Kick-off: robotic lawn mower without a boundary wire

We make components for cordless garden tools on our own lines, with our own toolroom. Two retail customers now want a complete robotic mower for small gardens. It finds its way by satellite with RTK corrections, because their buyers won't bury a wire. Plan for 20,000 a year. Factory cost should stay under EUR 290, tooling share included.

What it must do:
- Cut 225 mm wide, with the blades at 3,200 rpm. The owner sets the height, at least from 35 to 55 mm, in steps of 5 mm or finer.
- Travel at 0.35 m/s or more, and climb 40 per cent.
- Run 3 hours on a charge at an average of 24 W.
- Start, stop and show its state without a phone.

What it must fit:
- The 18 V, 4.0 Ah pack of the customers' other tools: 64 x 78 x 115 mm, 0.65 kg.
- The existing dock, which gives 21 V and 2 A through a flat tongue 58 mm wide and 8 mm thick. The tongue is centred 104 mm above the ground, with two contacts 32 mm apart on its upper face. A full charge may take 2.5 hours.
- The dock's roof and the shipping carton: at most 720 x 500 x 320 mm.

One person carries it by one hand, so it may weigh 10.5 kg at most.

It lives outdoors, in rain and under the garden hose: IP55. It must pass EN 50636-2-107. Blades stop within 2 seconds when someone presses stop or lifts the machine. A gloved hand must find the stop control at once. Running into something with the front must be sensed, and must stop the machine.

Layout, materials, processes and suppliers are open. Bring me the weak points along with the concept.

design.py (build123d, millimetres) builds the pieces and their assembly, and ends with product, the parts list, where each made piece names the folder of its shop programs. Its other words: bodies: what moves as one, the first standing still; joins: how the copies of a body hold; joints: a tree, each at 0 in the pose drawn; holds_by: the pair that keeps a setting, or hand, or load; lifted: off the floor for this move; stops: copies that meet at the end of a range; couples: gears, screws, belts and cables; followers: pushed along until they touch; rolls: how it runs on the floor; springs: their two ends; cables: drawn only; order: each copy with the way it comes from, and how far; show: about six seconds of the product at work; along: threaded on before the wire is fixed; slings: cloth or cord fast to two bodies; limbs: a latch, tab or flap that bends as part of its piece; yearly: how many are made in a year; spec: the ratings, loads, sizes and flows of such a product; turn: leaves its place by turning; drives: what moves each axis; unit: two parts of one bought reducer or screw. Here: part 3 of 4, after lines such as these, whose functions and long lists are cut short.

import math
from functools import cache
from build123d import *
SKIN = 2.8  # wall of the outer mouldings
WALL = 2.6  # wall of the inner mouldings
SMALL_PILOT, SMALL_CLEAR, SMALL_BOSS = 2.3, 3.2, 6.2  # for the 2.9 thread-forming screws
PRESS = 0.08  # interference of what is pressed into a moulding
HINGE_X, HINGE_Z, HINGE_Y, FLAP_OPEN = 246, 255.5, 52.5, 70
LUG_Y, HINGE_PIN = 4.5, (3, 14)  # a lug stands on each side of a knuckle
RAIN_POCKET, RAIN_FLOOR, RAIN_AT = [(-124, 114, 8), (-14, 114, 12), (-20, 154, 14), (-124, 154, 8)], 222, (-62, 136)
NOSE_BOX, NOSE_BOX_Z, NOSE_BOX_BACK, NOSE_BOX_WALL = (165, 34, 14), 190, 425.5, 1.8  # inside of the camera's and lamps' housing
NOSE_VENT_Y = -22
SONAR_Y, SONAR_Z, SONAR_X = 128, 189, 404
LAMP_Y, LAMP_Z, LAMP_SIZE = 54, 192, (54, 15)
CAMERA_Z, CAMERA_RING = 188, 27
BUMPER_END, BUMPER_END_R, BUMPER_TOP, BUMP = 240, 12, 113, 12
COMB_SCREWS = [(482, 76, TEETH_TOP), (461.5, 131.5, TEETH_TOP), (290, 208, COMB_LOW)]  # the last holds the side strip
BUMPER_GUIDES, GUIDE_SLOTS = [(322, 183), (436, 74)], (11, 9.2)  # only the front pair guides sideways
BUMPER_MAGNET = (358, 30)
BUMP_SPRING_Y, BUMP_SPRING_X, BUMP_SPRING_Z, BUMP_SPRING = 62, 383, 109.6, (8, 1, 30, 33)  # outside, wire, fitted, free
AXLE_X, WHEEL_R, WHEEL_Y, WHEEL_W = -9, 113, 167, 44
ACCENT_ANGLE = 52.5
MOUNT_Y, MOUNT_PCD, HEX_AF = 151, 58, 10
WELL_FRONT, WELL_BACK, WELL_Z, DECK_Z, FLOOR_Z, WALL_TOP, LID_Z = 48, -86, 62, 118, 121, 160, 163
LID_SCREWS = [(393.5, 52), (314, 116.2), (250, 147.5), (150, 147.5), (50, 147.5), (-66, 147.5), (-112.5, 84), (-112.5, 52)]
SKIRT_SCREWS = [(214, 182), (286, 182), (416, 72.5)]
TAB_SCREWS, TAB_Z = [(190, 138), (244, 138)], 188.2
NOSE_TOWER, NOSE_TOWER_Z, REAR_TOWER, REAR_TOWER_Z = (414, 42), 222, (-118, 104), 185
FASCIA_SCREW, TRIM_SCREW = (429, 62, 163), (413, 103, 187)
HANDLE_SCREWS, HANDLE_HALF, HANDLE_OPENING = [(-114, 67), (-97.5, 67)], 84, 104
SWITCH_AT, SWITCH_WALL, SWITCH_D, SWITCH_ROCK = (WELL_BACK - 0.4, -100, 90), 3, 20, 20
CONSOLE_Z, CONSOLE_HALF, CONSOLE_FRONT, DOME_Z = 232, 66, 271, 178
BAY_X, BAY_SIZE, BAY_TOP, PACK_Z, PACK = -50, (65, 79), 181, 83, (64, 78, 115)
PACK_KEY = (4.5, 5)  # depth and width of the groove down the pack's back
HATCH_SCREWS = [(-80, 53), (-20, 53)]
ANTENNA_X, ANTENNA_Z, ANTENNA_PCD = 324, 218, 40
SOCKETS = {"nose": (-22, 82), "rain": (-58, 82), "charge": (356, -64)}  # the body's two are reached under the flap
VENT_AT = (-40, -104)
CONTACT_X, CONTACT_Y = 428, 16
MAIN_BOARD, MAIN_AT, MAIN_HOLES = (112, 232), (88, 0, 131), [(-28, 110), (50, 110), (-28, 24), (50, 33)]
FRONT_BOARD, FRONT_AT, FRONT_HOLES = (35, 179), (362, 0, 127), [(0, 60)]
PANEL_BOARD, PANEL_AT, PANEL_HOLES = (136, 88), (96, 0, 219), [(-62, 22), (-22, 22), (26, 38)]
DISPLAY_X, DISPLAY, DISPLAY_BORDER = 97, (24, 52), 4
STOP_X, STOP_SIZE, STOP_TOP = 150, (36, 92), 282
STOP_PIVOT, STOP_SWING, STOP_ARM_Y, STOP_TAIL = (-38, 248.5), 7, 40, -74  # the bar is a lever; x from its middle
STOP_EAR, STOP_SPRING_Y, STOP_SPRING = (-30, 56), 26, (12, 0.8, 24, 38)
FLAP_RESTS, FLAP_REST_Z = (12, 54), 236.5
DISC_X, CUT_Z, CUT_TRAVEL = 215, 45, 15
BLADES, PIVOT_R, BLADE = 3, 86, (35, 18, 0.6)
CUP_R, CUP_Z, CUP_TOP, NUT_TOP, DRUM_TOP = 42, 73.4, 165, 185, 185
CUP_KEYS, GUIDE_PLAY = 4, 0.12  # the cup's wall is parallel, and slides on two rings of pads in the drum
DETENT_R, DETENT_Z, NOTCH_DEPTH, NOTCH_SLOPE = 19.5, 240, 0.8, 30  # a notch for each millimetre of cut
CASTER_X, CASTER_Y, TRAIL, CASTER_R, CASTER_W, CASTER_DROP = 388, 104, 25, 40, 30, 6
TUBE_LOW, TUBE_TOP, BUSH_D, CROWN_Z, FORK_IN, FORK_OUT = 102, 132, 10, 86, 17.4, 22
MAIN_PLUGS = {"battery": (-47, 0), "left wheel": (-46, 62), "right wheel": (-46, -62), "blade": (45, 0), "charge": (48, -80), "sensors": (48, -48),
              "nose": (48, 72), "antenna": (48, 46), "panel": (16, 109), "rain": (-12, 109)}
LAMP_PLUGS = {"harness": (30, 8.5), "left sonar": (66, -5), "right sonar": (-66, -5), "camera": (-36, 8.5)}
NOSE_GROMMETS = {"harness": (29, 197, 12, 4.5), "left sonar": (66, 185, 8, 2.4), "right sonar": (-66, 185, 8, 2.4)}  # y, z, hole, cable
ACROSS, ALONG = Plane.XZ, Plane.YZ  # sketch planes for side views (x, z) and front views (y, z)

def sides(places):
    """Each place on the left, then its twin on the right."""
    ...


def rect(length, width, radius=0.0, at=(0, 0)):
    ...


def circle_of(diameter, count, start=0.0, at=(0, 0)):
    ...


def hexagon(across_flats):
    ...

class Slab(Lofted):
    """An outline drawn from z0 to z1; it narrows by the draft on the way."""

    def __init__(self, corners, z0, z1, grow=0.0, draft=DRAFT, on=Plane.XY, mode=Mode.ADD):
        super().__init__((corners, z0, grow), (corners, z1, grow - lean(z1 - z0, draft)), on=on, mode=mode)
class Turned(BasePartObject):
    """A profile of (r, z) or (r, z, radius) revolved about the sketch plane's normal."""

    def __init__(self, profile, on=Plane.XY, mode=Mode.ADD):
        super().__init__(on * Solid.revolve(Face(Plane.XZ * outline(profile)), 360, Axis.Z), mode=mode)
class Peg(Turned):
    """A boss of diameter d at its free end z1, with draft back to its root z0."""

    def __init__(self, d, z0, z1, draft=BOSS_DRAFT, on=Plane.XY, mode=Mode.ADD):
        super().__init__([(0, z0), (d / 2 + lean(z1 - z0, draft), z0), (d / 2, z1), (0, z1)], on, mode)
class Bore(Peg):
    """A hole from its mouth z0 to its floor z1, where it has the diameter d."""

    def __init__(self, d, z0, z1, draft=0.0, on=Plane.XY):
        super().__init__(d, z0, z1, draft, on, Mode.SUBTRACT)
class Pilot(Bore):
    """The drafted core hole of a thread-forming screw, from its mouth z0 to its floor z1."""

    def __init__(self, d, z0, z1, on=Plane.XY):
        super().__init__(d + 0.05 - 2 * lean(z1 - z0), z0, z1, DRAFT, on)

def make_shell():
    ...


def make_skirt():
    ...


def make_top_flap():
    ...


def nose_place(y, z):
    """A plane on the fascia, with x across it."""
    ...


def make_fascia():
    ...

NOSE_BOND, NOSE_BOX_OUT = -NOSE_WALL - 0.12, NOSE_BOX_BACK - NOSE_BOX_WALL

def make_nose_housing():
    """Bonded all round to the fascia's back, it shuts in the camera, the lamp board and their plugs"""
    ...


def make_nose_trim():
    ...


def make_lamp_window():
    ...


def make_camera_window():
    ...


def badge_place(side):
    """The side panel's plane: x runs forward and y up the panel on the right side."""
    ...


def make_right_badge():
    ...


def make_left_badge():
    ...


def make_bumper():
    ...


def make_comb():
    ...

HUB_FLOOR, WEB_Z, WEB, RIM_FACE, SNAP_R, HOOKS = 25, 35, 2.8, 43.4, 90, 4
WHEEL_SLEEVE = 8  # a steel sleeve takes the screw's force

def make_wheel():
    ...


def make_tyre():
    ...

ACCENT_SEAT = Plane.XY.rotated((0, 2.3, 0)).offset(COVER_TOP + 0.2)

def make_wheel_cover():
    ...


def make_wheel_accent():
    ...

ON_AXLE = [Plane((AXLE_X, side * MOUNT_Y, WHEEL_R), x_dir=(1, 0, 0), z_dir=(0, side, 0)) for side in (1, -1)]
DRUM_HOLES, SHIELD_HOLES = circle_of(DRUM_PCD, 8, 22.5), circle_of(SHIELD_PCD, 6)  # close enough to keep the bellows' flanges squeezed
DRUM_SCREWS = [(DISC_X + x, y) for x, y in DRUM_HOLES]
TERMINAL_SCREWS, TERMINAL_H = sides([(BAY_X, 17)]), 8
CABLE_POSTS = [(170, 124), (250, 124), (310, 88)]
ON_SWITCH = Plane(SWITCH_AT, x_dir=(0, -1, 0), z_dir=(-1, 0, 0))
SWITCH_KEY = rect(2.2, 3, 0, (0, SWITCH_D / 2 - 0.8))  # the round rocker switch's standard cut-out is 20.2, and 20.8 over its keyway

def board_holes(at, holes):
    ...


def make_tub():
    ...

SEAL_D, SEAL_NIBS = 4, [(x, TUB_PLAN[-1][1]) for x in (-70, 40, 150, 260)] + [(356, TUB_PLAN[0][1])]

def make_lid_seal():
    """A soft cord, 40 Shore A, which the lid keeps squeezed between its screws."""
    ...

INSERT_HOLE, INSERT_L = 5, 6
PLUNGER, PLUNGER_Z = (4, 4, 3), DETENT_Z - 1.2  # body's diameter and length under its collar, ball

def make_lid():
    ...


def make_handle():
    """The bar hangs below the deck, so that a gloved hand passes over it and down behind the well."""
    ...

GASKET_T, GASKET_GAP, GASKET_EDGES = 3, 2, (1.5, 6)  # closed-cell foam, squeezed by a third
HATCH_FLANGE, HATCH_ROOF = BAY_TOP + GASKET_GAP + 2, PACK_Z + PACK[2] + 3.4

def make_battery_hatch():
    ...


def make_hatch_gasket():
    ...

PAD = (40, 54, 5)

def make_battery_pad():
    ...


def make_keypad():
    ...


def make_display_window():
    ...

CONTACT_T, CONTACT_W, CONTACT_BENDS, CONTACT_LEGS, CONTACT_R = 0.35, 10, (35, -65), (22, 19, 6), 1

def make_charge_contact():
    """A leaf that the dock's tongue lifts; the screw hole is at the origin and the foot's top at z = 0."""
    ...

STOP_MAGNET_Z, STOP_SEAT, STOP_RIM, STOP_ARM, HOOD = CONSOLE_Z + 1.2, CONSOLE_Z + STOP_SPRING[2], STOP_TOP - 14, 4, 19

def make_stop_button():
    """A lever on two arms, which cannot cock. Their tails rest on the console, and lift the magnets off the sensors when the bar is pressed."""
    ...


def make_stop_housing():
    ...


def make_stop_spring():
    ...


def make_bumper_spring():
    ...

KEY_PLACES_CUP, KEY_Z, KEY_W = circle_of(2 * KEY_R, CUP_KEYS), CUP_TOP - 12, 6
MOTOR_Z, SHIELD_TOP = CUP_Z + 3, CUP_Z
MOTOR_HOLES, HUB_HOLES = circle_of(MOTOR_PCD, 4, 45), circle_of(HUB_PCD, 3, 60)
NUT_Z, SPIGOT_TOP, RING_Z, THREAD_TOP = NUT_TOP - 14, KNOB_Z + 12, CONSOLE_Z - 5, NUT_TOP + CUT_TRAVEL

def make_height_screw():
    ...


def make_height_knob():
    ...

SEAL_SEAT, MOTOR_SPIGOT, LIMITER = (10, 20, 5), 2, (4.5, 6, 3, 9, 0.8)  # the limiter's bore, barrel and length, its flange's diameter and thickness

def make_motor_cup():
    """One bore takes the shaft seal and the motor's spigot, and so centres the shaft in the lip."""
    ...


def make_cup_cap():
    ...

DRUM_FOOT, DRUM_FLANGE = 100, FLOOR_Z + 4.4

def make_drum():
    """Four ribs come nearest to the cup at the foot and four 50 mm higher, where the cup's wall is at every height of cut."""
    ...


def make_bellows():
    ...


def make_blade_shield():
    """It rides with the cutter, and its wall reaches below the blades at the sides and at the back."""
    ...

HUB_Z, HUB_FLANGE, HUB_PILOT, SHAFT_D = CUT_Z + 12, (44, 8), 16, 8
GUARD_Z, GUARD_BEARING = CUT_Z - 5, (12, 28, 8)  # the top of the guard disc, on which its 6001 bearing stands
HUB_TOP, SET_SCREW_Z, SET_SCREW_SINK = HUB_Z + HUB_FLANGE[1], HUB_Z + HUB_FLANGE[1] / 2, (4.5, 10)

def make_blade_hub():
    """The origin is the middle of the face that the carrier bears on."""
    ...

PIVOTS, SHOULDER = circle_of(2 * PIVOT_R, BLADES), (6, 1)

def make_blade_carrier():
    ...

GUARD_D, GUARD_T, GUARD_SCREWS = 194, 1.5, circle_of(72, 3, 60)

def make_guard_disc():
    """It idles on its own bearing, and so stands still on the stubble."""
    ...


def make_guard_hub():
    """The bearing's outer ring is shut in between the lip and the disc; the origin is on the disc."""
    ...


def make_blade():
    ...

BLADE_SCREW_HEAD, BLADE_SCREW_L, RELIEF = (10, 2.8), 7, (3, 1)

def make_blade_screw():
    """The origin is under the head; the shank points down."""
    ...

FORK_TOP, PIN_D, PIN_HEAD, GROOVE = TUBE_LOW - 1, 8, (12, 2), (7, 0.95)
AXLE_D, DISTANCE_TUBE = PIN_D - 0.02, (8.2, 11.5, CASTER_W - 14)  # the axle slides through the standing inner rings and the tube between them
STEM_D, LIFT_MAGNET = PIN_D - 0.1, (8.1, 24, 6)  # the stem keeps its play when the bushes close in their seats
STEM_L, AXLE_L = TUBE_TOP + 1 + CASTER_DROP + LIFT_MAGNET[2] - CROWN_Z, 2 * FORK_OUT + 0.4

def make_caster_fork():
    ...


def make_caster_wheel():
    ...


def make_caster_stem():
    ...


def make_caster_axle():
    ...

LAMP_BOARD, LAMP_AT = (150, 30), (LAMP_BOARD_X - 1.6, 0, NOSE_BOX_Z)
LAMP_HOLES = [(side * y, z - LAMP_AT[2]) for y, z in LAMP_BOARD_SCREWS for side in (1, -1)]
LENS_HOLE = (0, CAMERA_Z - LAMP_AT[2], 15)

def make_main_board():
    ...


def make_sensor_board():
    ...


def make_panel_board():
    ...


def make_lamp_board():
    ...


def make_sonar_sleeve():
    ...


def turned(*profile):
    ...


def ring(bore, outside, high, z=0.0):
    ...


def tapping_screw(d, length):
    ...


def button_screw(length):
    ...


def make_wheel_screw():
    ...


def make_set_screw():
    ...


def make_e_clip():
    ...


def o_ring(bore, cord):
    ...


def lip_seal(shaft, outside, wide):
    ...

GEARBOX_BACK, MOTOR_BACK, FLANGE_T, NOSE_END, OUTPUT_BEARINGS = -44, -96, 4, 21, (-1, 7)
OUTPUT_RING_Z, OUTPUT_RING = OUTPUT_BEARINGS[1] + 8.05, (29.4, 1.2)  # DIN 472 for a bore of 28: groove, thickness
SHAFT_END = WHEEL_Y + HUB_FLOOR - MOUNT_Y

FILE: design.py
def make_gearbox():
    with BuildPart() as gearbox:
        Turned([(4, GEARBOX_BACK + 3), (11, GEARBOX_BACK + 3), (11, GEARBOX_BACK), (16, GEARBOX_BACK), (16, -6), (18, -5), (18, 0), (17, 0), (17, NOSE_END),
                (14.5, NOSE_END), (13.99, NOSE_END - 0.8), (13.99, OUTPUT_BEARINGS[0]), (13, OUTPUT_BEARINGS[0]), (13, -17), (4, -17)])
        Slab(rect(53, 53, 6), 0, FLANGE_T, draft=0)
        Bore(27.98, 0, FLANGE_T)
        Bore(OUTPUT_RING[0], OUTPUT_RING_Z - 0.05, OUTPUT_RING_Z + OUTPUT_RING[1] + 0.05)
        Turned([(18.9, 0), (21.7, 0), (21.7, 1.5), (18.9, 1.5)], mode=Mode.SUBTRACT)
        with Locations(*circle_of(MOUNT_PCD, 4, 45)):
            Bore(4.5, 0, FLANGE_T)
    return gearbox.part


def make_output_shaft():
    with BuildPart() as shaft:
        Turned([(0, -16), (12, -16), (12.5, -15.5), (12.5, -6), (8, -6), (8, OUTPUT_BEARINGS[0]), (6, OUTPUT_BEARINGS[0]), (6, NOSE_END), (0, NOSE_END)])
        Slab(hexagon(HEX_AF), NOSE_END, SHAFT_END, draft=0)
        Bore(5, SHAFT_END, SHAFT_END - 14)
    return shaft.part


def make_output_ring():
    (groove, thick), bore = OUTPUT_RING, 24
    with BuildPart() as clip:
        Turned([(bore / 2, 0), (groove / 2, 0), (groove / 2, thick), (bore / 2, thick)])
        Slab(rect(groove, 7, 0, (groove / 2, 0)), 0, thick, draft=0, mode=Mode.SUBTRACT)
    return clip.part


def make_wheel_motor():
    return turned((0, MOTOR_BACK), (18, MOTOR_BACK, 1.5), (18, GEARBOX_BACK), (11, GEARBOX_BACK), (11, GEARBOX_BACK + 2.5), (2.1, GEARBOX_BACK + 2.5), (2.1, -51),
                  (9.5, -51), (9.5, -87), (2.1, -87), (2.1, -93), (0, -93))


def make_wheel_rotor():
    return turned((0, -92.5), (2, -92.5), (2, -86), (9, -86), (9, -52), (2, -52), (2, -32), (0, -32))


def make_sun_pinion():
    return turned((2, -41), (3.8, -41), (3.8, -16.5), (0, -16.5), (0, -31), (2, -31))


BLADE_MOTOR, SHAFT_FLAT = (57, 55), 3.5


def make_blade_motor():
    r, high, bore, spigot = BLADE_MOTOR[0] / 2, BLADE_MOTOR[1], SEAL_SEAT[0] / 2 + 0.05, SEAL_SEAT[1] / 2 - 0.05
    with BuildPart() as motor:
        Turned([(bore, -MOTOR_SPIGOT), (spigot - 0.3, -MOTOR_SPIGOT), (spigot, 0.3 - MOTOR_SPIGOT), (spigot, 0), (r, 0, 1), (r, high, 3), (0, high), (0, high - 2),
                (bore, high - 2), (bore, high - 9), (15.5, high - 9), (15.5, 10), (bore, 10)])
        with Locations(*MOTOR_HOLES):
            Bore(4, 0, 9)
    return motor.part


SHAFT_LOW = GUARD_Z + 1 - MOTOR_Z


def make_blade_rotor():
    """The hub's seat ends at a shoulder."""
    end, r, step, high = SHAFT_D / 2, SEAL_SEAT[0] / 2, HUB_TOP - MOTOR_Z, BLADE_MOTOR[1]
    with BuildPart() as rotor:
        Turned([(0, SHAFT_LOW), (end - 0.4, SHAFT_LOW), (end, SHAFT_LOW + 0.4), (end, step), (r, step), (r, 11), (15, 11), (15, high - 10), (r, high - 10),
                (r, high - 2.5), (0, high - 2.5)])
        Slab(rect(2, 10, 0, (SHAFT_FLAT + 1, 0)), step - HUB_FLANGE[1], step - 1, draft=0, mode=Mode.SUBTRACT)
        Bore(4, SHAFT_LOW, SHAFT_LOW + 11)
    return rotor.part


BALL_Z = DETENT_Z + NOTCH_DEPTH - PLUNGER[2] / 2 / math.cos(math.radians(NOTCH_SLOPE))  # seated in a notch


def make_plunger():
    """The origin is under the collar."""
    (d, length, ball), top = PLUNGER, 1
    return turned((0, -length), (d / 2 - 0.3, -length), (d / 2, 0.3 - length), (d / 2, 0), (d / 2 + 0.3, 0), (d / 2 + 0.3, top), (ball / 2 - 0.18, top),
                  (ball / 2 + 0.03, top - 0.6), (ball / 2 + 0.03, -2), (0, -2))


def make_plunger_ball():
    with BuildPart() as ball:
        Sphere(PLUNGER[2] / 2)
    return ball.part


ROCKER, SWITCH_TABS, SWITCH_BACK = (9.6, 13, 3), (4, -4), -18  # the rocker's width and length, and its depth behind the pivot


def make_main_switch():
    """z points outward from its seat; two sprung arms catch behind the wall."""
    r, half = SWITCH_D / 2, math.radians(SWITCH_ROCK / 2)
    with BuildPart() as switch:
        Turned([(0, SWITCH_BACK), (r - 0.5, SWITCH_BACK), (r, SWITCH_BACK + 1), (r, 1.1), (r + 2, 1.1), (r + 2, 0), (r + 3, 0), (r + 3, 2.6, 1), (0, 2.6)])
        Slab(SWITCH_KEY, 0, -SWITCH_WALL, grow=-0.1, draft=0)
        with PolarLocations(0, 2):
            Slab(rect(3, 5.6, 0, (r - 0.7, 0)), -1, -11, draft=0, mode=Mode.SUBTRACT)
            Slab([(r - 1, -11), (r - 0.3, -11), (r + 0.7, -SWITCH_WALL - 0.8), (r + 0.7, -SWITCH_WALL - 0.1), (r - 0.2, -SWITCH_WALL - 0.1), (r - 0.2, -1.6), (r - 1, -1.6)],
                 -2, 2, draft=0, on=ACROSS)
        Slab(rect(ROCKER[0] + 0.2, ROCKER[1] + 1.2), 2.6, -ROCKER[1] / 2 * math.sin(half) - ROCKER[2] * math.cos(half), draft=0, mode=Mode.SUBTRACT)
        Bore(2.1, -ROCKER[0] / 2 - 1.6, ROCKER[0] / 2 + 1.6, on=ALONG)
        with Locations(*[(0, y) for y in SWITCH_TABS]):
            Slab(rect(4.8, 0.8), SWITCH_BACK, SWITCH_BACK - 8, draft=0)
    return switch.part


def make_switch_rocker():
    wide, long, deep = ROCKER
    with BuildPart() as rocker:
        Slab([(-long / 2, -deep, 0), (long / 2, -deep, 0), (long / 2, 5, 0.5), (0, 3.8, 12), (-long / 2, 5, 0.5)], -wide / 2, wide / 2, draft=0, on=ALONG)
        Peg(2, -wide / 2 - 1.5, wide / 2 + 1.5, draft=0, on=ALONG)
    return rocker.part


SOCKET_BACK, SOCKET_THREAD, SOCKET_TOP, PLUG_OUT = -WALL - 10, 7.5, 16, (26, 24)  # the lead leaves the plug so far out and so high


def make_panel_socket():
    """M12, fitted from inside, with its O-ring in the flange; the origin is on the outer face."""
    with BuildPart() as socket:
        Turned([(0, SOCKET_BACK), (6, SOCKET_BACK), (6, -WALL - 4), (9, -WALL - 4), (9, -WALL), (8, -WALL), (8, -WALL - 1.1), (6, -WALL - 1.1), (6, SOCKET_THREAD),
                (5.3, SOCKET_THREAD + 0.5), (5.3, SOCKET_TOP - 0.5), (4.8, SOCKET_TOP), (0, SOCKET_TOP)])
        Slab(hexagon(18), -WALL - 4, -WALL - 1.5, grow=0.05, draft=0)
    return socket.part


def make_socket_nut():
    with BuildPart() as nut:
        Slab(hexagon(18), 0, 6, draft=0)
        Turned([(6, 0), (9, 0), (10.5, 0.87), (10.5, 5.13), (9, 6), (6, 6)], mode=Mode.INTERSECT)
    return nut.part


def make_lead_plug():
    with BuildPart() as plug:
        Turned([(5.28, SOCKET_THREAD + 1), (7.5, SOCKET_THREAD + 1), (7.5, 18), (6.5, 18), (6.5, PLUG_OUT[1] + 6, 3), (0, PLUG_OUT[1] + 6), (0, SOCKET_TOP), (5.28, SOCKET_TOP)])
        with Locations((0, 0, PLUG_OUT[1])):
            Peg(7, 0, PLUG_OUT[0], draft=3, on=ALONG)
    return plug.part


def grommet(hole, cable, wall):
    r = hole / 2
    return turned((cable / 2, -wall - 2.5), (r - 0.5, -wall - 2.5), (r + 1.2, -wall - 0.5), (r + 1.2, -wall), (r + 0.4, -wall), (r + 0.4, 0), (r + 2, 0), (r + 2, 2, 1),
                  (cable / 2, 2))


PRONGS = [(0, -8), (0, 0), (0, 8)]


def make_battery():
    with BuildPart() as pack:
        Slab(rect(*PACK[:2], 6), 0, PACK[2], draft=0)
        fillet(pack.edges().group_by(Axis.Z)[-1], 3)
        with Locations(*PRONGS):
            Slab(rect(11, 0.8), 0, 11, draft=0, mode=Mode.SUBTRACT)
        with Locations(*sides([(0, PACK[1] / 2)])):  # finger grips
            Slab(rect(30, 6, 2), PACK[2] - 22, PACK[2] - 6, draft=0, mode=Mode.SUBTRACT)
        Slab(rect(2 * PACK_KEY[0], PACK_KEY[1], 1, (-PACK[0] / 2, 0)), 0, PACK[2] - 30, draft=0, mode=Mode.SUBTRACT)
    return pack.part


def make_battery_terminal():
    with BuildPart() as terminal:
        Slab(rect(30, 46, 3), 0, TERMINAL_H, draft=0)
        with Locations(*PRONGS):
            Slab(rect(10, 0.8), TERMINAL_H, TERMINAL_H + 10, draft=0)
        with Locations(*[(0, y) for _, y in TERMINAL_SCREWS]):
            Bore(SMALL_CLEAR, 0, 2)
            Bore(7, 2, TERMINAL_H)
    return terminal.part


def make_antenna():
    with BuildPart() as antenna:
        Turned([(0, 0), (24.9, 0), (24.9, 1.5), (27.7, 1.5), (27.7, 0), (45, 0), (45, 9), (40, 22, 8), (0, 24.4)])
        with Locations(*circle_of(ANTENNA_PCD, 3)):
            Bore(4, 0, 9)
    return antenna.part


def make_camera():
    """z points forward from the back of the lamp board."""
    with BuildPart() as camera:
        Slab(rect(26, 26, 2), -13, 0, draft=0)
        Slab(rect(48, 8, 3), -2, 0, draft=0)
        Turned([(0, 0), (7, 0), (7, 13), (4, 13), (0, 14)])
        with Locations(*LAMP_HOLES[:2]), Locations((0, -LAMP_HOLES[0][1])):
            Bore(SMALL_CLEAR, -2, 0)
    return camera.part


RAIN_PINS, RAIN_SOCKET = [(-11, 0), (11, 0)], 7


def make_rain_sensor():
    with BuildPart() as sensor:
        Slab(rect(38, 22, 6), 0, 4, draft=8)
        Slab(rect(2, 18), 4, 9, draft=3)
        Peg(7.4, 0, -RAIN_SOCKET, draft=0)
        with Locations(*RAIN_PINS):
            Peg(7, 4, 10, draft=0)
            Pilot(SMALL_PILOT, 0, 8)
    return sensor.part


def make_display():
    with BuildPart() as display:
        Slab(rect(DISPLAY[0] - 1, DISPLAY[1] - 1, 1), 0, 8, draft=0)
    return display.part


# ---------------------------------------------------------------- places
FLIP = Rot(180, 0, 0)  # screws that are driven upward
FORWARD = ALONG.location  # z points forward
MOUNTS = [plane.location for plane in ON_AXLE]
SHAFTS = [mount * Rot(0, 0, side * ACCENT_ANGLE) for mount, side in zip(MOUNTS, (1, -1))]
WHEELS = [shaft * Pos(0, 0, WHEEL_Y - MOUNT_Y) for shaft in SHAFTS]
SPINDLE, STOP = Pos(DISC_X, 0, 0), Pos(STOP_X, 0, 0)
BLADE_PLACES = [SPINDLE * Rot(0, 0, 360 * k / BLADES) * Pos(PIVOT_R, 0, CUT_Z) for k in range(BLADES)]
CASTERS = [Pos(x, y, 0) for x, y in sides([(CASTER_X, CASTER_Y)])]
CASTER_AXES = [caster * Pos(TRAIL, 0, CASTER_R) * Rot(-90, 0, 0) for caster in CASTERS]
SONARS = [Pos(SONAR_X - 0.6, y, SONAR_Z) * FORWARD for y in (SONAR_Y, -SONAR_Y)]
LAMP_PLACE = Pos(*LAMP_AT) * FORWARD
GUIDE_Z = BUMPER_TOP - WALL - 0.3
SOCKET_PLACES, LEAD_PLUG_TURN = [Pos(x, y, DOME_Z) for x, y in SOCKETS.values()], 45
HOUSING_BACK = Pos(NOSE_BOX_OUT, 0, 0) * FORWARD  # x runs to the left and y up


def at_height(places, z, turn=Location()):
    return [Pos(x, y, z) * turn for x, y in places]


if __name__ == "__main__":
    screw, small_screw, machine_screw = tapping_screw(4.2, 13), tapping_screw(2.9, 9.5), button_screw(10)
    wide_washer, insert = ring(4.3, 16, 1), ring(4, INSERT_HOLE, INSERT_L, -INSERT_L)
    magnet, small_magnet = turned((0, 0), (5, 0), (5, 3), (0, 3)), turned((0, 0), (3, 0), (3, 3), (0, 3))
    wheel_motor, wheel_rotor, gearbox, sun_pinion, output_shaft = make_wheel_motor(), make_wheel_rotor(), make_gearbox(), make_sun_pinion(), make_output_shaft()
    wheel, tyre, wheel_cover, wheel_accent, wheel_screw = make_wheel(), make_tyre(), make_wheel_cover(), make_wheel_accent(), make_wheel_screw()

    fork, caster_wheel, stem, axle, e_clip = make_caster_fork(), make_caster_wheel(), make_caster_stem(), make_caster_axle(), make_e_clip()
    bush = turned((4.04, 0), (7.5, 0), (7.5, 1), (4.04, 1)) + ring(8.08, BUSH_D, 7, -7)
    blade, blade_screw, contact, lamp_window, sleeve = make_blade(), make_blade_screw(), make_charge_contact(), make_lamp_window(), make_sonar_sleeve()
    sonar = turned((0, -18), (6, -18), (6, -12), (8.15, -12), (8.15, -0.4, 0.8), (0, -0.4))
    vent, sonar_grommet = turned((0, 0), (9.5, 0), (9.5, 0.4), (0, 0.4)), grommet(*NOSE_GROMMETS["left sonar"][2:], NOSE_BOX_WALL)
    panel_socket, socket_nut, lead_plug = make_panel_socket(), make_socket_nut(), make_lead_plug()
    limiter = ring(*LIMITER[:3]) + ring(LIMITER[0], *LIMITER[3:], -LIMITER[4])
    guard_inner_ring = turned((6.3, 0), (8.55, 0), (8.55, 8), (6.3, 8), (6, 7.7), (6, 0.3))
    hinge_pin = turned((0, 0), (1.2, 0), (HINGE_PIN[0] / 2, 0.3), (HINGE_PIN[0] / 2, HINGE_PIN[1] - 0.3), (1.2, HINGE_PIN[1]),
                       (0, HINGE_PIN[1]))
    stop_spring, bumper_spring = make_stop_spring(), make_bumper_spring()

    assembly = Compound(children=[
        Location() * make_tub(),  # Tub-1
        Location() * make_lid(),  # Lid-1
        Pos(0, 0, LID_Z - SEAL_D / 2) * make_lid_seal(),  # Lid seal-1
        *[place * screw for place in at_height(sides(LID_SCREWS), LID_Z + WALL)],  # Lid screw
        Location() * make_handle(),  # Handle-1
        *[place * screw for place in at_height(sides(HANDLE_SCREWS), DECK_Z - 3, FLIP)],  # Handle screw
        SOCKET_PLACES[0] * panel_socket,  # Nose socket-1
        *[place * panel_socket for place in SOCKET_PLACES[1:]],  # Lead socket
        *[place * Pos(0, 0, -WALL - 0.55) * o_ring(12, 1.5) for place in SOCKET_PLACES],  # Socket O-ring
        *[place * socket_nut for place in SOCKET_PLACES],  # Socket nut
        SOCKET_PLACES[0] * lead_plug,  # Nose plug-1
        *[place * Rot(0, 0, LEAD_PLUG_TURN) * lead_plug for place in SOCKET_PLACES[1:]],  # Lead plug
        Pos(*VENT_AT, DOME_Z) * vent,  # Breather vent-1
        ON_SWITCH.location * make_main_switch(),  # Main switch-1
        ON_SWITCH.location * Rot(-SWITCH_ROCK / 2, 0, 0) * make_switch_rocker(),  # Switch rocker-1
        ON_SWITCH.location * Pos(0, 0, 0.55) * o_ring(SWITCH_D, 1.5),  # Switch O-ring-1

        *[place * gearbox for place in MOUNTS],  # Gearbox
        *[place * wheel_motor for place in MOUNTS],  # Wheel motor
        *[place * wheel_rotor for place in MOUNTS],  # Wheel rotor
        *[place * sun_pinion for place in MOUNTS],  # Sun pinion
        *[place * output_shaft for place in SHAFTS],  # Output shaft
        *[place * Pos(0, 0, z) * ring(17.6, 28, 8) for place in MOUNTS for z in OUTPUT_BEARINGS],  # Output bearing outer ring
        *[place * Pos(0, 0, z) * ring(12, 17.1, 8) for place in MOUNTS for z in OUTPUT_BEARINGS],  # Output bearing inner ring
        *[place * Pos(0, 0, OUTPUT_RING_Z) * make_output_ring() for place in MOUNTS],  # Output retaining ring
        *[place * Pos(0, 0, NOSE_END - 4.5) * lip_seal(12, 28, 4.5) for place in MOUNTS],  # Output seal
        *[place * Pos(0, 0, 0.75) * o_ring(38, 2) for place in MOUNTS],  # Mount O-ring
        *[mount * place * screw for mount in MOUNTS for place in at_height(circle_of(MOUNT_PCD, 4, 45), FLANGE_T)],  # Mount screw
        *[place * wheel for place in WHEELS],  # Wheel
        *[place * tyre for place in WHEELS],  # Tyre
        *[place * Pos(0, 0, HUB_FLOOR) * ring(5.3, WHEEL_SLEEVE, 4) for place in WHEELS],  # Wheel sleeve
        *[place * Pos(0, 0, HUB_FLOOR + 4) * ring(5.3, 15, 1.2) for place in WHEELS],  # Wheel washer
        *[place * Pos(0, 0, HUB_FLOOR + 5.2) * wheel_screw for place in WHEELS],  # Wheel screw, thread lock
        *[place * wheel_cover for place in WHEELS],  # Wheel cover
        *[place * ACCENT_SEAT.location * wheel_accent for place in WHEELS],  # Wheel accent

        *[caster * place * bush for caster in CASTERS for place in (Pos(0, 0, TUBE_TOP), Pos(0, 0, TUBE_LOW) * FLIP)],  # Caster bush
        *[place * fork for place in CASTERS],  # Caster fork
        *[place * Pos(0, 0, CROWN_Z) * stem for place in CASTERS],  # Caster stem
        *[place * Pos(0, 0, CROWN_Z + STEM_L - LIFT_MAGNET[2]) * ring(*LIFT_MAGNET) for place in CASTERS],  # Lift magnet
        *[place * Pos(0, 0, CROWN_Z + STEM_L) * e_clip for place in CASTERS],  # Stem clip
        *[place * caster_wheel for place in CASTER_AXES],  # Caster wheel
        *[place * Pos(0, 0, z) * ring(13, 22, 7) for place in CASTER_AXES for z in (CASTER_W / 2 - 7, -CASTER_W / 2)],  # Caster bearing outer ring
        *[place * Pos(0, 0, z) * ring(8, 12.5, 7) for place in CASTER_AXES for z in (CASTER_W / 2 - 7, -CASTER_W / 2)],  # Caster bearing inner ring
        *[place * ring(*DISTANCE_TUBE, -DISTANCE_TUBE[2] / 2) for place in CASTER_AXES],  # Caster distance tube
        *[place * Pos(0, 0, z) * ring(PIN_D - PRESS, 12, 3) for place in CASTER_AXES for z in (CASTER_W / 2, -CASTER_W / 2 - 3)],  # Caster spacer
        *[place * Pos(0, 0, -FORK_OUT - 0.1) * axle for place in CASTER_AXES],  # Caster axle
        *[place * Pos(0, 0, AXLE_L - FORK_OUT - 0.1) * e_clip for place in CASTER_AXES],  # Axle clip

        SPINDLE * make_bellows(),  # Bellows-1
        SPINDLE * make_drum(),  # Drum-1
        *[place * screw for place in at_height(DRUM_SCREWS, DRUM_FLANGE)],  # Drum screw
        SPINDLE * make_motor_cup(),  # Motor cup-1
        SPINDLE * Pos(0, 0, MOTOR_Z - MOTOR_SPIGOT) * FLIP * lip_seal(*SEAL_SEAT),  # Spindle seal-1
        SPINDLE * Pos(0, 0, MOTOR_Z) * make_blade_motor(),  # Blade motor-1
        SPINDLE * Pos(0, 0, MOTOR_Z) * make_blade_rotor(),  # Blade rotor-1
        *[SPINDLE * place * limiter for place in at_height(MOTOR_HOLES, CUP_Z)],  # Motor sleeve
        *[SPINDLE * place * ring(4.5, 7, 1) for place in at_height(MOTOR_HOLES, CUP_Z - LIMITER[4] - 1)],  # Sealing washer
        *[SPINDLE * place * machine_screw for place in at_height(MOTOR_HOLES, CUP_Z - LIMITER[4] - 1, FLIP)],  # Motor screw, thread lock
        SPINDLE * make_cup_cap(),  # Cup cap-1
        *[SPINDLE * place * small_screw for place in at_height(KEY_PLACES_CUP, CUP_TOP + WALL)],  # Cap screw
        SPINDLE * make_height_screw(),  # Height screw-1
        SPINDLE * Pos(0, 0, RING_Z) * o_ring(17, 2),  # Knob O-ring-1
        SPINDLE * make_height_knob(),  # Height knob-1
        SPINDLE * Pos(0, 0, SPIGOT_TOP + 2.6) * screw,  # Knob screw-1
        SPINDLE * Pos(-DETENT_R, 0, PLUNGER_Z) * make_plunger(),  # Detent-1
        SPINDLE * Pos(-DETENT_R, 0, BALL_Z) * make_plunger_ball(),  # Detent ball-1
        SPINDLE * make_blade_shield(),  # Blade shield-1
        *[SPINDLE * place * small_screw for place in at_height(SHIELD_HOLES, SHIELD_TOP - WALL, FLIP)],  # Shield screw
        SPINDLE * Pos(0, 0, HUB_Z) * make_blade_hub(),  # Blade hub-1
        SPINDLE * Pos(SHAFT_FLAT + 6, 0, SET_SCREW_Z) * FORWARD * make_set_screw(),  # Hub set screw, thread lock-1
        SPINDLE * Pos(0, 0, GUARD_Z - 2) * ring(4.3, 16, 2),  # Hub washer-1
        SPINDLE * Pos(0, 0, GUARD_Z - 2) * FLIP * machine_screw,  # Hub screw, thread lock-1
        SPINDLE * make_blade_carrier(),  # Blade carrier-1
        *[SPINDLE * place * limiter for place in at_height(HUB_HOLES, HUB_Z - LIMITER[2])],  # Carrier sleeve
        *[SPINDLE * place * machine_screw for place in at_height(HUB_HOLES, HUB_Z - LIMITER[2] - LIMITER[4], FLIP)],  # Carrier screw, thread lock
        SPINDLE * Pos(0, 0, GUARD_Z) * make_guard_hub(),  # Guard hub-1
        SPINDLE * Pos(0, 0, GUARD_Z) * ring(17.6, *GUARD_BEARING[1:]),  # Guard bearing outer ring-1
        SPINDLE * Pos(0, 0, GUARD_Z) * guard_inner_ring,  # Guard bearing inner ring-1
        SPINDLE * Pos(0, 0, GUARD_Z - GUARD_T) * make_guard_disc(),  # Guard disc-1
        *[SPINDLE * place * small_screw for place in at_height(GUARD_SCREWS, GUARD_Z - GUARD_T, FLIP)],  # Guard screw
        *[place * Pos(0, 0, SHOULDER[1]) * FLIP * insert for place in BLADE_PLACES],  # Blade insert
        *[place * blade for place in BLADE_PLACES],  # Blade
        *[place * FLIP * blade_screw for place in BLADE_PLACES],  # Blade screw, thread lock

        Pos(BAY_X, 0, PACK_Z - TERMINAL_H) * make_battery_terminal(),  # Battery terminal-1
        *[place * small_screw for place in at_height(TERMINAL_SCREWS, PACK_Z - TERMINAL_H + 2)],  # Terminal screw
        Pos(BAY_X, 0, PACK_Z) * make_battery(),  # Battery-1
        Location() * make_battery_hatch(),  # Battery hatch-1
        Pos(0, 0, BAY_TOP + GASKET_GAP - GASKET_T) * make_hatch_gasket(),  # Hatch gasket-1
        Pos(BAY_X, 0, HATCH_ROOF - PAD[2]) * make_battery_pad(),  # Battery pad-1
        *[place * insert for place in at_height(sides(HATCH_SCREWS), BAY_TOP)],  # Hatch insert
        *[place * machine_screw for place in at_height(sides(HATCH_SCREWS), HATCH_FLANGE)],  # Hatch screw
        *[place * contact for place in at_height(sides([(CONTACT_X, CONTACT_Y)]), DECK_Z)],  # Charge contact
        *[place * small_screw for place in at_height(sides([(CONTACT_X, CONTACT_Y)]), DECK_Z - CONTACT_T, FLIP)],  # Contact screw

        Pos(*MAIN_AT) * make_main_board(),  # Main board-1
        *[place * small_screw for place in at_height(board_holes(MAIN_AT, MAIN_HOLES), MAIN_AT[2] + 1.6)],  # Main board screw
        Pos(*FRONT_AT) * make_sensor_board(),  # Sensor board-1
        *[place * small_screw for place in at_height(board_holes(FRONT_AT, FRONT_HOLES), FRONT_AT[2] + 1.6)],  # Sensor board screw
        Pos(*PANEL_AT) * make_panel_board(),  # Panel board-1
        *[place * small_screw for place in at_height(board_holes(PANEL_AT, PANEL_HOLES), PANEL_AT[2], FLIP)],  # Panel board screw
        Pos(DISPLAY_X, 0, PANEL_AT[2] + 1.6) * make_display(),  # Display-1
        Pos(DISPLAY_X, 0, CONSOLE_Z - 1) * make_display_window(),  # Display window-1
        Location() * make_keypad(),  # Keypad-1
        Pos(ANTENNA_X, 0, ANTENNA_Z) * make_antenna(),  # GNSS antenna-1
        Pos(ANTENNA_X, 0, ANTENNA_Z + 0.75) * o_ring(50, 2),  # Antenna O-ring-1
        *[place * machine_screw for place in at_height(circle_of(ANTENNA_PCD, 3, at=(ANTENNA_X, 0)), ANTENNA_Z - WALL, FLIP)],  # Antenna screw

        STOP * make_stop_housing(),  # Stop housing-1
        *[STOP * place * small_screw for place in at_height(sides([STOP_EAR]), CONSOLE_Z + WALL)],  # Stop housing screw
        STOP * make_stop_button(),  # Stop button-1
        *[STOP * Pos(STOP_PIVOT[0], side * (STOP_ARM_Y + HOOD / 2), STOP_PIVOT[1]) * Rot(side * 90, 0, 0) * hinge_pin for side in (1, -1)],  # Stop pin
        *[STOP * place * magnet for place in at_height(sides([(STOP_TAIL, STOP_ARM_Y)]), STOP_MAGNET_Z)],  # Stop magnet
        *[STOP * place * stop_spring for place in at_height(sides([(0, STOP_SPRING_Y)]), CONSOLE_Z)],  # Stop spring

        Location() * make_top_flap(),  # Top flap-1
        *[Pos(HINGE_X, side * (HINGE_Y + HINGE_PIN[1] / 2), HINGE_Z) * Rot(side * 90, 0, 0) * hinge_pin for side in (1, -1)],  # Hinge pin
        *[place * small_magnet for place in at_height(sides([FLAP_RESTS]), FLAP_REST_Z)],  # Flap magnet
        *[place * small_magnet for place in at_height(sides([FLAP_RESTS]), FLAP_REST_Z - 3)],  # Catch magnet

        Location() * make_shell(),  # Shell-1
        Location() * make_skirt(),  # Skirt-1
        *[place * screw for place in at_height(sides(TAB_SCREWS), TAB_Z, FLIP) + at_height(sides([NOSE_TOWER]), NOSE_TOWER_Z - SKIN, FLIP)],  # Shell screw
        *[place * screw for place in at_height(sides(SKIRT_SCREWS), DECK_Z, FLIP) + at_height(sides([REAR_TOWER]), REAR_TOWER_Z - WALL, FLIP)],  # Body screw
        badge_place(1).location * make_left_badge(),  # Left badge-1
        badge_place(-1).location * make_right_badge(),  # Right badge-1
        Pos(*RAIN_AT, RAIN_FLOOR) * make_rain_sensor(),  # Rain sensor-1
        *[Pos(*RAIN_AT, 0) * place * small_screw for place in at_height(RAIN_PINS, RAIN_FLOOR - SKIN, FLIP)],  # Rain sensor screw
        Location() * make_fascia(),  # Fascia-1
        Location() * make_nose_trim(),  # Nose trim-1
        *[Pos(x - 3.1, y, z) * FORWARD * FLIP * small_screw for x, y, z in sides([FASCIA_SCREW, TRIM_SCREW])],  # Nose screw
        *[nose_place(y, LAMP_Z).location * lamp_window for y in (LAMP_Y, -LAMP_Y)],  # Lamp window
        nose_place(0, CAMERA_Z).location * make_camera_window(),  # Camera window-1
        LAMP_PLACE * make_lamp_board(),  # Lamp board-1
        LAMP_PLACE * Pos(*LENS_HOLE[:2], 0) * make_camera(),  # Camera-1
        *[LAMP_PLACE * place * small_screw for place in at_height(LAMP_HOLES[:2], -2, FLIP) + at_height(LAMP_HOLES[2:], 0, FLIP)],  # Lamp board screw
        Location() * make_nose_housing(),  # Nose housing-1
        HOUSING_BACK * Pos(*NOSE_GROMMETS["harness"][:2]) * FLIP * grommet(*NOSE_GROMMETS["harness"][2:], NOSE_BOX_WALL),  # Harness grommet-1
        *[HOUSING_BACK * Pos(*NOSE_GROMMETS[f"{side} sonar"][:2]) * FLIP * sonar_grommet for side in ("left", "right")],  # Sonar grommet
        HOUSING_BACK * Pos(NOSE_VENT_Y, NOSE_BOX_Z) * FLIP * vent,  # Breather vent-2
        *[place * sleeve for place in SONARS],  # Sonar sleeve
        *[place * sonar for place in SONARS],  # Ultrasonic sensor

        Location() * make_bumper(),  # Bumper-1
        Location() * make_comb(),  # Comb-1
        *[Pos(place) * FLIP * screw for place in sides(COMB_SCREWS)],  # Comb screw
        *[place * magnet for place in at_height(sides([BUMPER_MAGNET]), BUMPER_TOP - 3)],  # Bumper magnet
        *[place * bumper_spring for place in at_height(sides([(BUMP_SPRING_X, BUMP_SPRING_Y)]), BUMP_SPRING_Z, FORWARD)],  # Bumper spring
        *[place * wide_washer for place in at_height(sides(BUMPER_GUIDES), GUIDE_Z - 1)],  # Guide washer
        *[place * screw for place in at_height(sides(BUMPER_GUIDES), GUIDE_Z - 1, FLIP)],  # Guide screw
    ])


# ---------------------------------------------------------------- product
def made(name, material, finish, **more):
    return {name: {"folder": name.split(",")[0].lower().replace(" ", "_"), "material": material, "finish": finish, **more}}


def bought(what, *names, **more):
    return {name: {"bought": what, **more} for name in names}


def all_of(name, count, first=1):
    return [f"{name}-{k}" for k in range(first, first + count)]


def tapped(d, pitch, places, z0, z1):
    return [{"male": False, "d": d, "pitch": pitch, "from": [x, y, z0], "to": [x, y, z1]} for x, y in places]


def put(copies, way=None, travel=30, **more):
    step = {"put": [copies] if isinstance(copies, str) else copies, **more}
    return {**step, "from": way, "travel": travel} if way else step


def lead(d, colour, *points, cutter=0):
    """A cable through points on the chassis; the first few may ride on the cutter."""
    spots = [Vector(p) for p in points]
    pulls = [Vector()] + [(b - a) / (b - a).length ** 2 for a, b in zip(spots, spots[1:])] + [Vector()]
    ways = [a + b for a, b in zip(pulls, pulls[1:])]  # along the arc through each point and its neighbours
    return {"d": d, "finish": f"{colour} rubber", "through": [["cutter" if k < cutter else "chassis", list(p), list(way.normalized())]
        for k, (p, way) in enumerate(zip(spots, ways))]}


def main_plug(name, across=0.0):
    """Up from a socket of the main board."""
    x, y = MAIN_PLUGS[name]
    return [(MAIN_AT[0] + x, y + across, MAIN_AT[2] + 2), (MAIN_AT[0] + x, y + across, MAIN_AT[2] + 14)]


def lamp_plug(name):
    """Into a socket on the back of the lamp board."""
    y, z = LAMP_PLUGS[name]
    return [(LAMP_AT[0] - 7, y, LAMP_AT[2] + z), (LAMP_AT[0] - 0.5, y, LAMP_AT[2] + z)]


def wall_run(side, z):
    """Forward along the tub's side wall, behind the cable posts."""
    return [(x, side * (CABLE_POSTS[0][1] + 6), z) for x in range(CABLE_POSTS[0][0], CABLE_POSTS[1][0] + 1, 20)] + [(CABLE_POSTS[2][0],
        side * (CABLE_POSTS[2][1] + 8), z)]


def through_grommet(name):
    """Through the nose housing's back, and on into the lamp board."""
    y, z, _, _ = NOSE_GROMMETS[name]
    return [(NOSE_BOX_OUT - 4, y, z), (NOSE_BOX_BACK + 3, y, z), lamp_plug(name)[-1]]


def under_socket(name):
    return [(*SOCKETS[name], DOME_Z + SOCKET_BACK - down) for down in (8, 0)]


def from_plug(name, turn):
    return [Vector(*SOCKETS[name], DOME_Z + PLUG_OUT[1]) + Vector(PLUG_OUT[0] + out, 0).rotate(Axis.Z, turn) for out in (0, 5)]


def switch_tab(k):
    return [ON_SWITCH.from_local_coords((0, SWITCH_TABS[k], SWITCH_BACK - back)) for back in (14, 8)]


UP, DOWN, FRONT, BACK, LEFT, RIGHT = [0, 0, 1], [0, 0, -1], [1, 0, 0], [-1, 0, 0], [0, 1, 0], [0, -1, 0]
SIDES = [(1, "left", LEFT, RIGHT), (2, "right", RIGHT, LEFT)]
BLUE, GLOSS, BLACK, ORANGE, STEEL = "#46748a plastic", "#0b0b0d plastic", "#1b1c1e plastic", "#f4581c plastic", "stainless steel"
WHEEL_MOTOR, REDUCER = "brushless motor 18 V 20 W 5900 rpm with Hall encoder", "planetary gearbox 32 mm 169:1 4.5 N m"
SPINDLE_MOTOR = "brushless motor 18 V 60 W 3200 rpm with Hall encoder, thermistor and two ball bearings"
MAIN_SWITCH, DETENT = "sealed snap-in rocker switch, round 20 mm, 16 A 24 V DC, IP65", "press-in ball plunger 4 x 5, ball 3, 6 N, stainless"
GEAR_RATIO = 169
SOCKET_THREADS = [{"male": True, "d": 12, "pitch": 1, "from": [0, 0, SOCKET_THREAD], "to": [0, 0, -WALL]}]

product = {
    "name": "Wire-free RTK robotic lawn mower, 225 mm cut",
    "yearly": 20000,
    "pieces": {
        **made("Shell", "ABS", BLUE), **made("Skirt", "ABS", GLOSS), **made("Top flap", "PC", "#17181b plastic"),
        **made("Fascia", "PC", GLOSS), **made("Nose trim", "ABS", ORANGE), **made("Lamp window", "PC", "#e4e8ea plastic"), **made("Camera window", "PC", "clear"),
        **made("Nose housing", "PC", BLACK),
        **made("Left badge", "ABS", "#3a3f42 plastic"), **made("Right badge", "ABS", "#3a3f42 plastic"),
        **made("Bumper", "ABS", GLOSS), **made("Comb", "PP", ORANGE), **made("Bumper spring", "stainless steel 304", STEEL),
        **made("Tub", "PP-GF30", BLACK), **made("Lid", "ABS", "#34373a plastic"), **made("Lid seal", "silicone", "white rubber"), **made("Handle", "PP-GF30", BLACK),
        **made("Battery hatch", "ABS", BLACK), **made("Hatch gasket", "foam", "black foam"), **made("Battery pad", "foam", "dark grey foam"),
        **made("Keypad", "silicone", "light grey rubber"), **made("Display window", "PC", "clear"), **made("Sonar sleeve", "rubber EPDM", "black rubber"),
        **made("Charge contact", "phosphor bronze", "nickel", flexible=True),
        **made("Stop button", "ABS", "#e02a1e plastic"), **made("Stop housing", "ABS", GLOSS), **made("Stop spring", "stainless steel 304", STEEL),
        **made("Wheel", "PP-GF30", BLACK), **made("Tyre", "TPE", "black rubber"), **made("Wheel cover", "ABS", "#121314 plastic"),
        **made("Wheel accent", "ABS", BLUE),
        **made("Caster fork", "PA6-GF30", BLACK), **made("Caster wheel", "PA6", BLACK), **made("Caster stem", "stainless steel 304", STEEL),
        **made("Caster axle", "stainless steel 304", STEEL),
        **made("Drum", "PP-GF30", BLACK), **made("Motor cup", "PBT-GF30", "#d9d9d4 plastic"), **made("Cup cap", "PA6-GF30", BLACK),
        **made("Height screw", "acetal (POM)", "#d9d9d4 plastic"),
        **made("Height knob", "ABS", ORANGE), **made("Bellows", "rubber EPDM", "black rubber"), **made("Blade shield", "PP-GF30", BLACK),
        **made("Blade hub", "aluminium 6061-T6", "aluminium"), **made("Blade carrier", "PA6-GF30", BLACK), **made("Guard disc", "aluminium 5052-H32", "aluminium"),
        **made("Guard hub", "PA6-GF30", BLACK), **made("Blade", "stainless steel 420", STEEL),
        **made("Blade screw, thread lock", "stainless steel 304", STEEL,
               threads=[{"male": True, "d": 4, "pitch": 0.7, "from": [0, 0, -SHOULDER[1] - RELIEF[1]], "to": [0, 0, -SHOULDER[1] - BLADE_SCREW_L]}]),
        **made("Main board", "FR4", "green"), **made("Sensor board", "FR4", "green"), **made("Panel board", "FR4", "green"), **made("Lamp board", "FR4", "green"),

        **bought(WHEEL_MOTOR, "Wheel motor", finish="zinc steel", grams=160), **bought(WHEEL_MOTOR, "Wheel rotor", finish="steel", grams=52),
        **bought(REDUCER, "Gearbox", finish="zinc steel", grams=210), **bought(REDUCER, "Sun pinion", finish="steel", grams=8),
        **bought(REDUCER, "Output shaft", finish="steel", grams=75, threads=tapped(5, 0.8, [(0, 0)], SHAFT_END, SHAFT_END - 14)),
        **bought(SPINDLE_MOTOR, "Blade motor", finish="zinc steel", grams=340, threads=tapped(4, 0.7, MOTOR_HOLES, 0, 9)),
        **bought(SPINDLE_MOTOR, "Blade rotor", finish="steel", grams=150, threads=tapped(4, 0.7, [(0, 0)], SHAFT_LOW, SHAFT_LOW + 11)),
        **bought("lithium-ion battery pack 20 V max (18 V) 4.0 Ah 72 Wh with protection board and thermistor", "Battery", finish="#2a2c2f plastic", grams=650),
        **bought("battery terminal block, three blades, 20 A", "Battery terminal", finish=BLACK, grams=18),
        **bought("GNSS RTK antenna with receiver and 2.4 GHz correction radio, 5 V 1 W", "GNSS antenna", finish="white plastic", grams=140,
                 threads=tapped(4, 0.7, circle_of(ANTENNA_PCD, 3), 0, 9)),
        **bought("camera module with vision processor, 5 V 1.5 W", "Camera", finish=BLACK, grams=18),
        **bought("waterproof ultrasonic range sensor 40 kHz, 5 V", "Ultrasonic sensor", finish="#4a4038 plastic", grams=8),
        **bought("rain sensor with two stainless electrodes and a sealed two-pin socket", "Rain sensor", finish="dark grey plastic", material="ABS", grams=8),
        **bought("LCD module 3.3 V, I2C", "Display", finish="#5d6b62 plastic", grams=12),
        **bought("adhesive membrane breather vent IP67, 19 mm", "Breather vent", finish="white plastic", grams=0.2),
        **bought(MAIN_SWITCH, "Main switch", finish=BLACK, grams=6), **bought(MAIN_SWITCH, "Switch rocker", finish=BLACK, grams=1),
        **bought(DETENT, "Detent", "Detent ball", finish=STEEL, material="stainless steel 304"),
        **bought("M12 panel socket, 8 poles, 2 A, IP67, with leads", "Nose socket", finish="nickel", grams=12, threads=SOCKET_THREADS),
        **bought("M12 panel socket, 4 poles, 4 A, IP67, with leads", "Lead socket", finish="nickel", grams=12, threads=SOCKET_THREADS),
        **bought("M12 push-pull plug, angled, 8 poles, IP67, moulded on its lead", "Nose plug", finish=BLACK, grams=10),
        **bought("M12 push-pull plug, angled, 4 poles, IP67, moulded on its lead", "Lead plug", finish=BLACK, grams=10),
        **bought("ISO4035 M12x1", "Socket nut", finish=STEEL),
        **bought("sealing grommet EPDM for a hole of 12 and a cable of 4.5", "Harness grommet", finish="black rubber", material="rubber EPDM"),
        **bought("sealing grommet EPDM for a hole of 8 and a cable of 2.4", "Sonar grommet", finish="black rubber", material="rubber EPDM"),
        **bought("internal retaining ring DIN 472 28 x 1.2", "Output retaining ring", finish="blackened steel", material="spring steel", flexible=True),
        **bought("shaft seal 12 x 28 x 4.5 NBR", "Output seal", finish="black rubber", material="rubber NBR"),
        **bought("shaft seal 10 x 20 x 5 NBR", "Spindle seal", finish="black rubber", material="rubber NBR"),
        **bought("BEARING 6001-2RS", "Output bearing outer ring", "Guard bearing outer ring", finish="steel", grams=16),
        **bought("BEARING 6001-2RS", "Output bearing inner ring", "Guard bearing inner ring", finish="steel", grams=6),
        **bought("BEARING 608-2RS", "Caster bearing outer ring", finish="steel", grams=9),
        **bought("BEARING 608-2RS", "Caster bearing inner ring", finish="steel", grams=3),
        **bought("flanged plain bush 8 x 10 x 8", "Caster bush", finish="#c9b98a plastic", material="acetal (POM)"),
        **bought("push-fit spacer 8 x 12 x 3", "Caster spacer", finish="white plastic", material="PA6"),
        **bought("distance tube 8.2 x 11.5 x 16 for 608 bearings", "Caster distance tube", finish=STEEL, material="stainless steel 304"),
        **bought("ring magnet NdFeB 24 x 8.1 x 6, epoxy coated", "Lift magnet", finish="dark grey paint", grams=18),
        **bought("MAGNET 10x3", "Stop magnet", "Bumper magnet"), **bought("MAGNET 6x3", "Flap magnet", "Catch magnet"),
        **bought("ORING 38x2", "Mount O-ring"), **bought("ORING 17x2", "Knob O-ring"), **bought("ORING 50x2", "Antenna O-ring"),
        **bought("ORING 12x1.5", "Socket O-ring"), **bought("ORING 20x1.5", "Switch O-ring"),
        **bought("DIN6799 7", "Stem clip", "Axle clip", finish=STEEL), **bought("INSERT M4x6", "Blade insert", "Hatch insert"),
        **bought("knurled pin 3 x 14", "Hinge pin", "Stop pin", finish=STEEL, material="stainless steel 304"),
        **bought("bonded sealing washer M4, 4.5 x 7 x 1", "Sealing washer", finish=STEEL, material="stainless steel 304"),
        **bought("flanged compression limiter M4, 4.5 x 6 x 3", "Motor sleeve", "Carrier sleeve", finish=STEEL, material="stainless steel 304"),
        **bought("compression limiter M5, 5.3 x 8 x 4", "Wheel sleeve", finish=STEEL, material="stainless steel 304"),
        **bought("thick washer 4.3 x 16 x 2", "Hub washer", finish=STEEL, material="stainless steel 304"),
        **bought("wide washer 4.3 x 16 x 1", "Guide washer", finish=STEEL, material="stainless steel 304"),
        **bought("wide washer ISO 7093 5.3 x 15 x 1.2", "Wheel washer", finish=STEEL, material="stainless steel 304"),
        **bought("TAPPING 4.2x13", "Lid screw", "Handle screw", "Mount screw", "Drum screw", "Knob screw", "Shell screw", "Body screw", "Comb screw",
                 "Guide screw", finish=STEEL),
        **bought("TAPPING 2.9x9.5", "Cap screw", "Shield screw", "Terminal screw", "Contact screw", "Main board screw", "Sensor board screw", "Panel board screw",
                 "Stop housing screw", "Guard screw", "Rain sensor screw", "Nose screw", "Lamp board screw", finish=STEEL),
        **bought("ISO7380 M4x10", "Motor screw, thread lock", "Hub screw, thread lock", "Carrier screw, thread lock", "Hatch screw", "Antenna screw", finish=STEEL),
        **bought("ISO4762 M5x16", "Wheel screw, thread lock", finish=STEEL), **bought("ISO4026 M4x6", "Hub set screw, thread lock", finish=STEEL),
    },

    "bodies": {
        "chassis": ["Tub-1"],
        **{f"{side} wheel": [f"{name}-{k}" for name in ("Output shaft", "Wheel", "Tyre", "Wheel sleeve", "Wheel washer", "Wheel screw, thread lock", "Wheel cover",
            "Wheel accent")] + all_of("Output bearing inner ring", 2, 2 * k - 1) for k, side, _, _ in SIDES},
        **{f"{side} rotor": [f"Wheel rotor-{k}", f"Sun pinion-{k}"] for k, side, _, _ in SIDES},
        **{f"{side} caster": [f"{name}-{k}" for name in ("Caster fork", "Caster stem", "Lift magnet", "Stem clip", "Caster axle", "Caster distance tube",
            "Axle clip")] + all_of("Caster bearing inner ring", 2, 2 * k - 1) + all_of("Caster spacer", 2, 2 * k - 1)
           for k, side, _, _ in SIDES},
        **{f"{side} caster wheel": [f"Caster wheel-{k}"] + all_of("Caster bearing outer ring", 2, 2 * k - 1) for k, side, _, _ in SIDES},
        "knob": ["Height screw-1", "Knob O-ring-1", "Height knob-1", "Knob screw-1"],
        "detent": ["Detent ball-1"],
        "cutter": ["Motor cup-1", "Spindle seal-1", "Blade motor-1", "Cup cap-1", "Blade shield-1"] + all_of("Motor sleeve", 4) + all_of("Sealing washer", 4)
        + all_of("Motor screw, thread lock", 4) + all_of("Cap screw", CUP_KEYS) + all_of("Shield screw", 6),
        "disc": ["Blade rotor-1", "Blade hub-1", "Hub set screw, thread lock-1", "Hub washer-1", "Hub screw, thread lock-1", "Blade carrier-1",
                 "Guard bearing inner ring-1"]
        + all_of("Carrier sleeve", 3) + all_of("Carrier screw, thread lock", 3) + all_of("Blade insert", BLADES) + all_of("Blade screw, thread lock", BLADES),
        "guard": ["Guard disc-1", "Guard hub-1", "Guard bearing outer ring-1"] + all_of("Guard screw", 3),
        **{f"blade {k}": [f"Blade-{k}"] for k in range(1, BLADES + 1)},
        "bumper": ["Bumper-1", "Comb-1"] + all_of("Comb screw", 6) + all_of("Bumper magnet", 2),
        "stop": ["Stop button-1"] + all_of("Stop magnet", 2),
        "rocker": ["Switch rocker-1"],
        "flap": ["Top flap-1"] + all_of("Flap magnet", 2),
    },
    "joins": [
        *[[f"{a}-{k}", f"{b}-{k}", how] for k in (1, 2) for a, b, how in (
            ("Tyre", "Wheel", "overmould"), ("Wheel cover", "Wheel", "snap"), ("Wheel accent", "Wheel cover", "glue"), ("Output seal", "Gearbox", "press"),
            ("Sun pinion", "Wheel rotor", "press"), ("Wheel motor", "Gearbox", "press"),
            ("Caster stem", "Caster fork", "press"), ("Lift magnet", "Caster stem", "glue"), ("Ultrasonic sensor", "Sonar sleeve", "press"),
            ("Wheel sleeve", "Wheel", "press"), ("Lead plug", "Lead socket", "press"))],
        *[[f"{a}-{k}", f"{b}-{(k + 1) // 2}", "press"] for k in range(1, 5) for a, b in (
            ("Output bearing outer ring", "Gearbox"), ("Output bearing inner ring", "Output shaft"), ("Caster bearing outer ring", "Caster wheel"),
            ("Caster spacer", "Caster axle"))],
        *[[copy, host, how] for name, count, host, how in (
            ("Caster bush", 4, "Tub-1", "press"), ("Hatch insert", 4, "Lid-1", "press"), ("Blade insert", BLADES, "Blade carrier-1", "press"),
            ("Hinge pin", 2, "Lid-1", "press"),
            ("Catch magnet", 2, "Lid-1", "glue"), ("Flap magnet", 2, "Top flap-1", "glue"), ("Bumper magnet", 2, "Bumper-1", "glue"),
            ("Stop magnet", 2, "Stop button-1", "glue"), ("Stop pin", 2, "Stop housing-1", "press"), ("Main switch", 1, "Tub-1", "snap"),
            ("Motor sleeve", 4, "Motor cup-1", "press"), ("Carrier sleeve", 3, "Blade carrier-1", "press"), ("Guard bearing outer ring", 1, "Guard hub-1", "press"),
            ("Detent", 1, "Lid-1", "press"), ("Nose plug", 1, "Nose socket-1", "press"), ("Nose housing", 1, "Fascia-1", "glue"),
            ("Lamp window", 2, "Fascia-1", "glue"), ("Camera window", 1, "Fascia-1", "glue"), ("Sonar sleeve", 2, "Nose trim-1", "press"),
            ("Display window", 1, "Lid-1", "glue"),
            ("Left badge", 1, "Skirt-1", "glue"), ("Right badge", 1, "Skirt-1", "glue"), ("Hatch gasket", 1, "Battery hatch-1", "glue"),
            ("Battery pad", 1, "Battery hatch-1", "glue"),
            ("Display", 1, "Panel board-1", "solder"), ("Breather vent", 1, "Lid-1", "glue"), ("Spindle seal", 1, "Motor cup-1", "press"))
            for copy in all_of(name, count)],
        ["Breather vent-2", "Nose housing-1", "glue"],
    ],
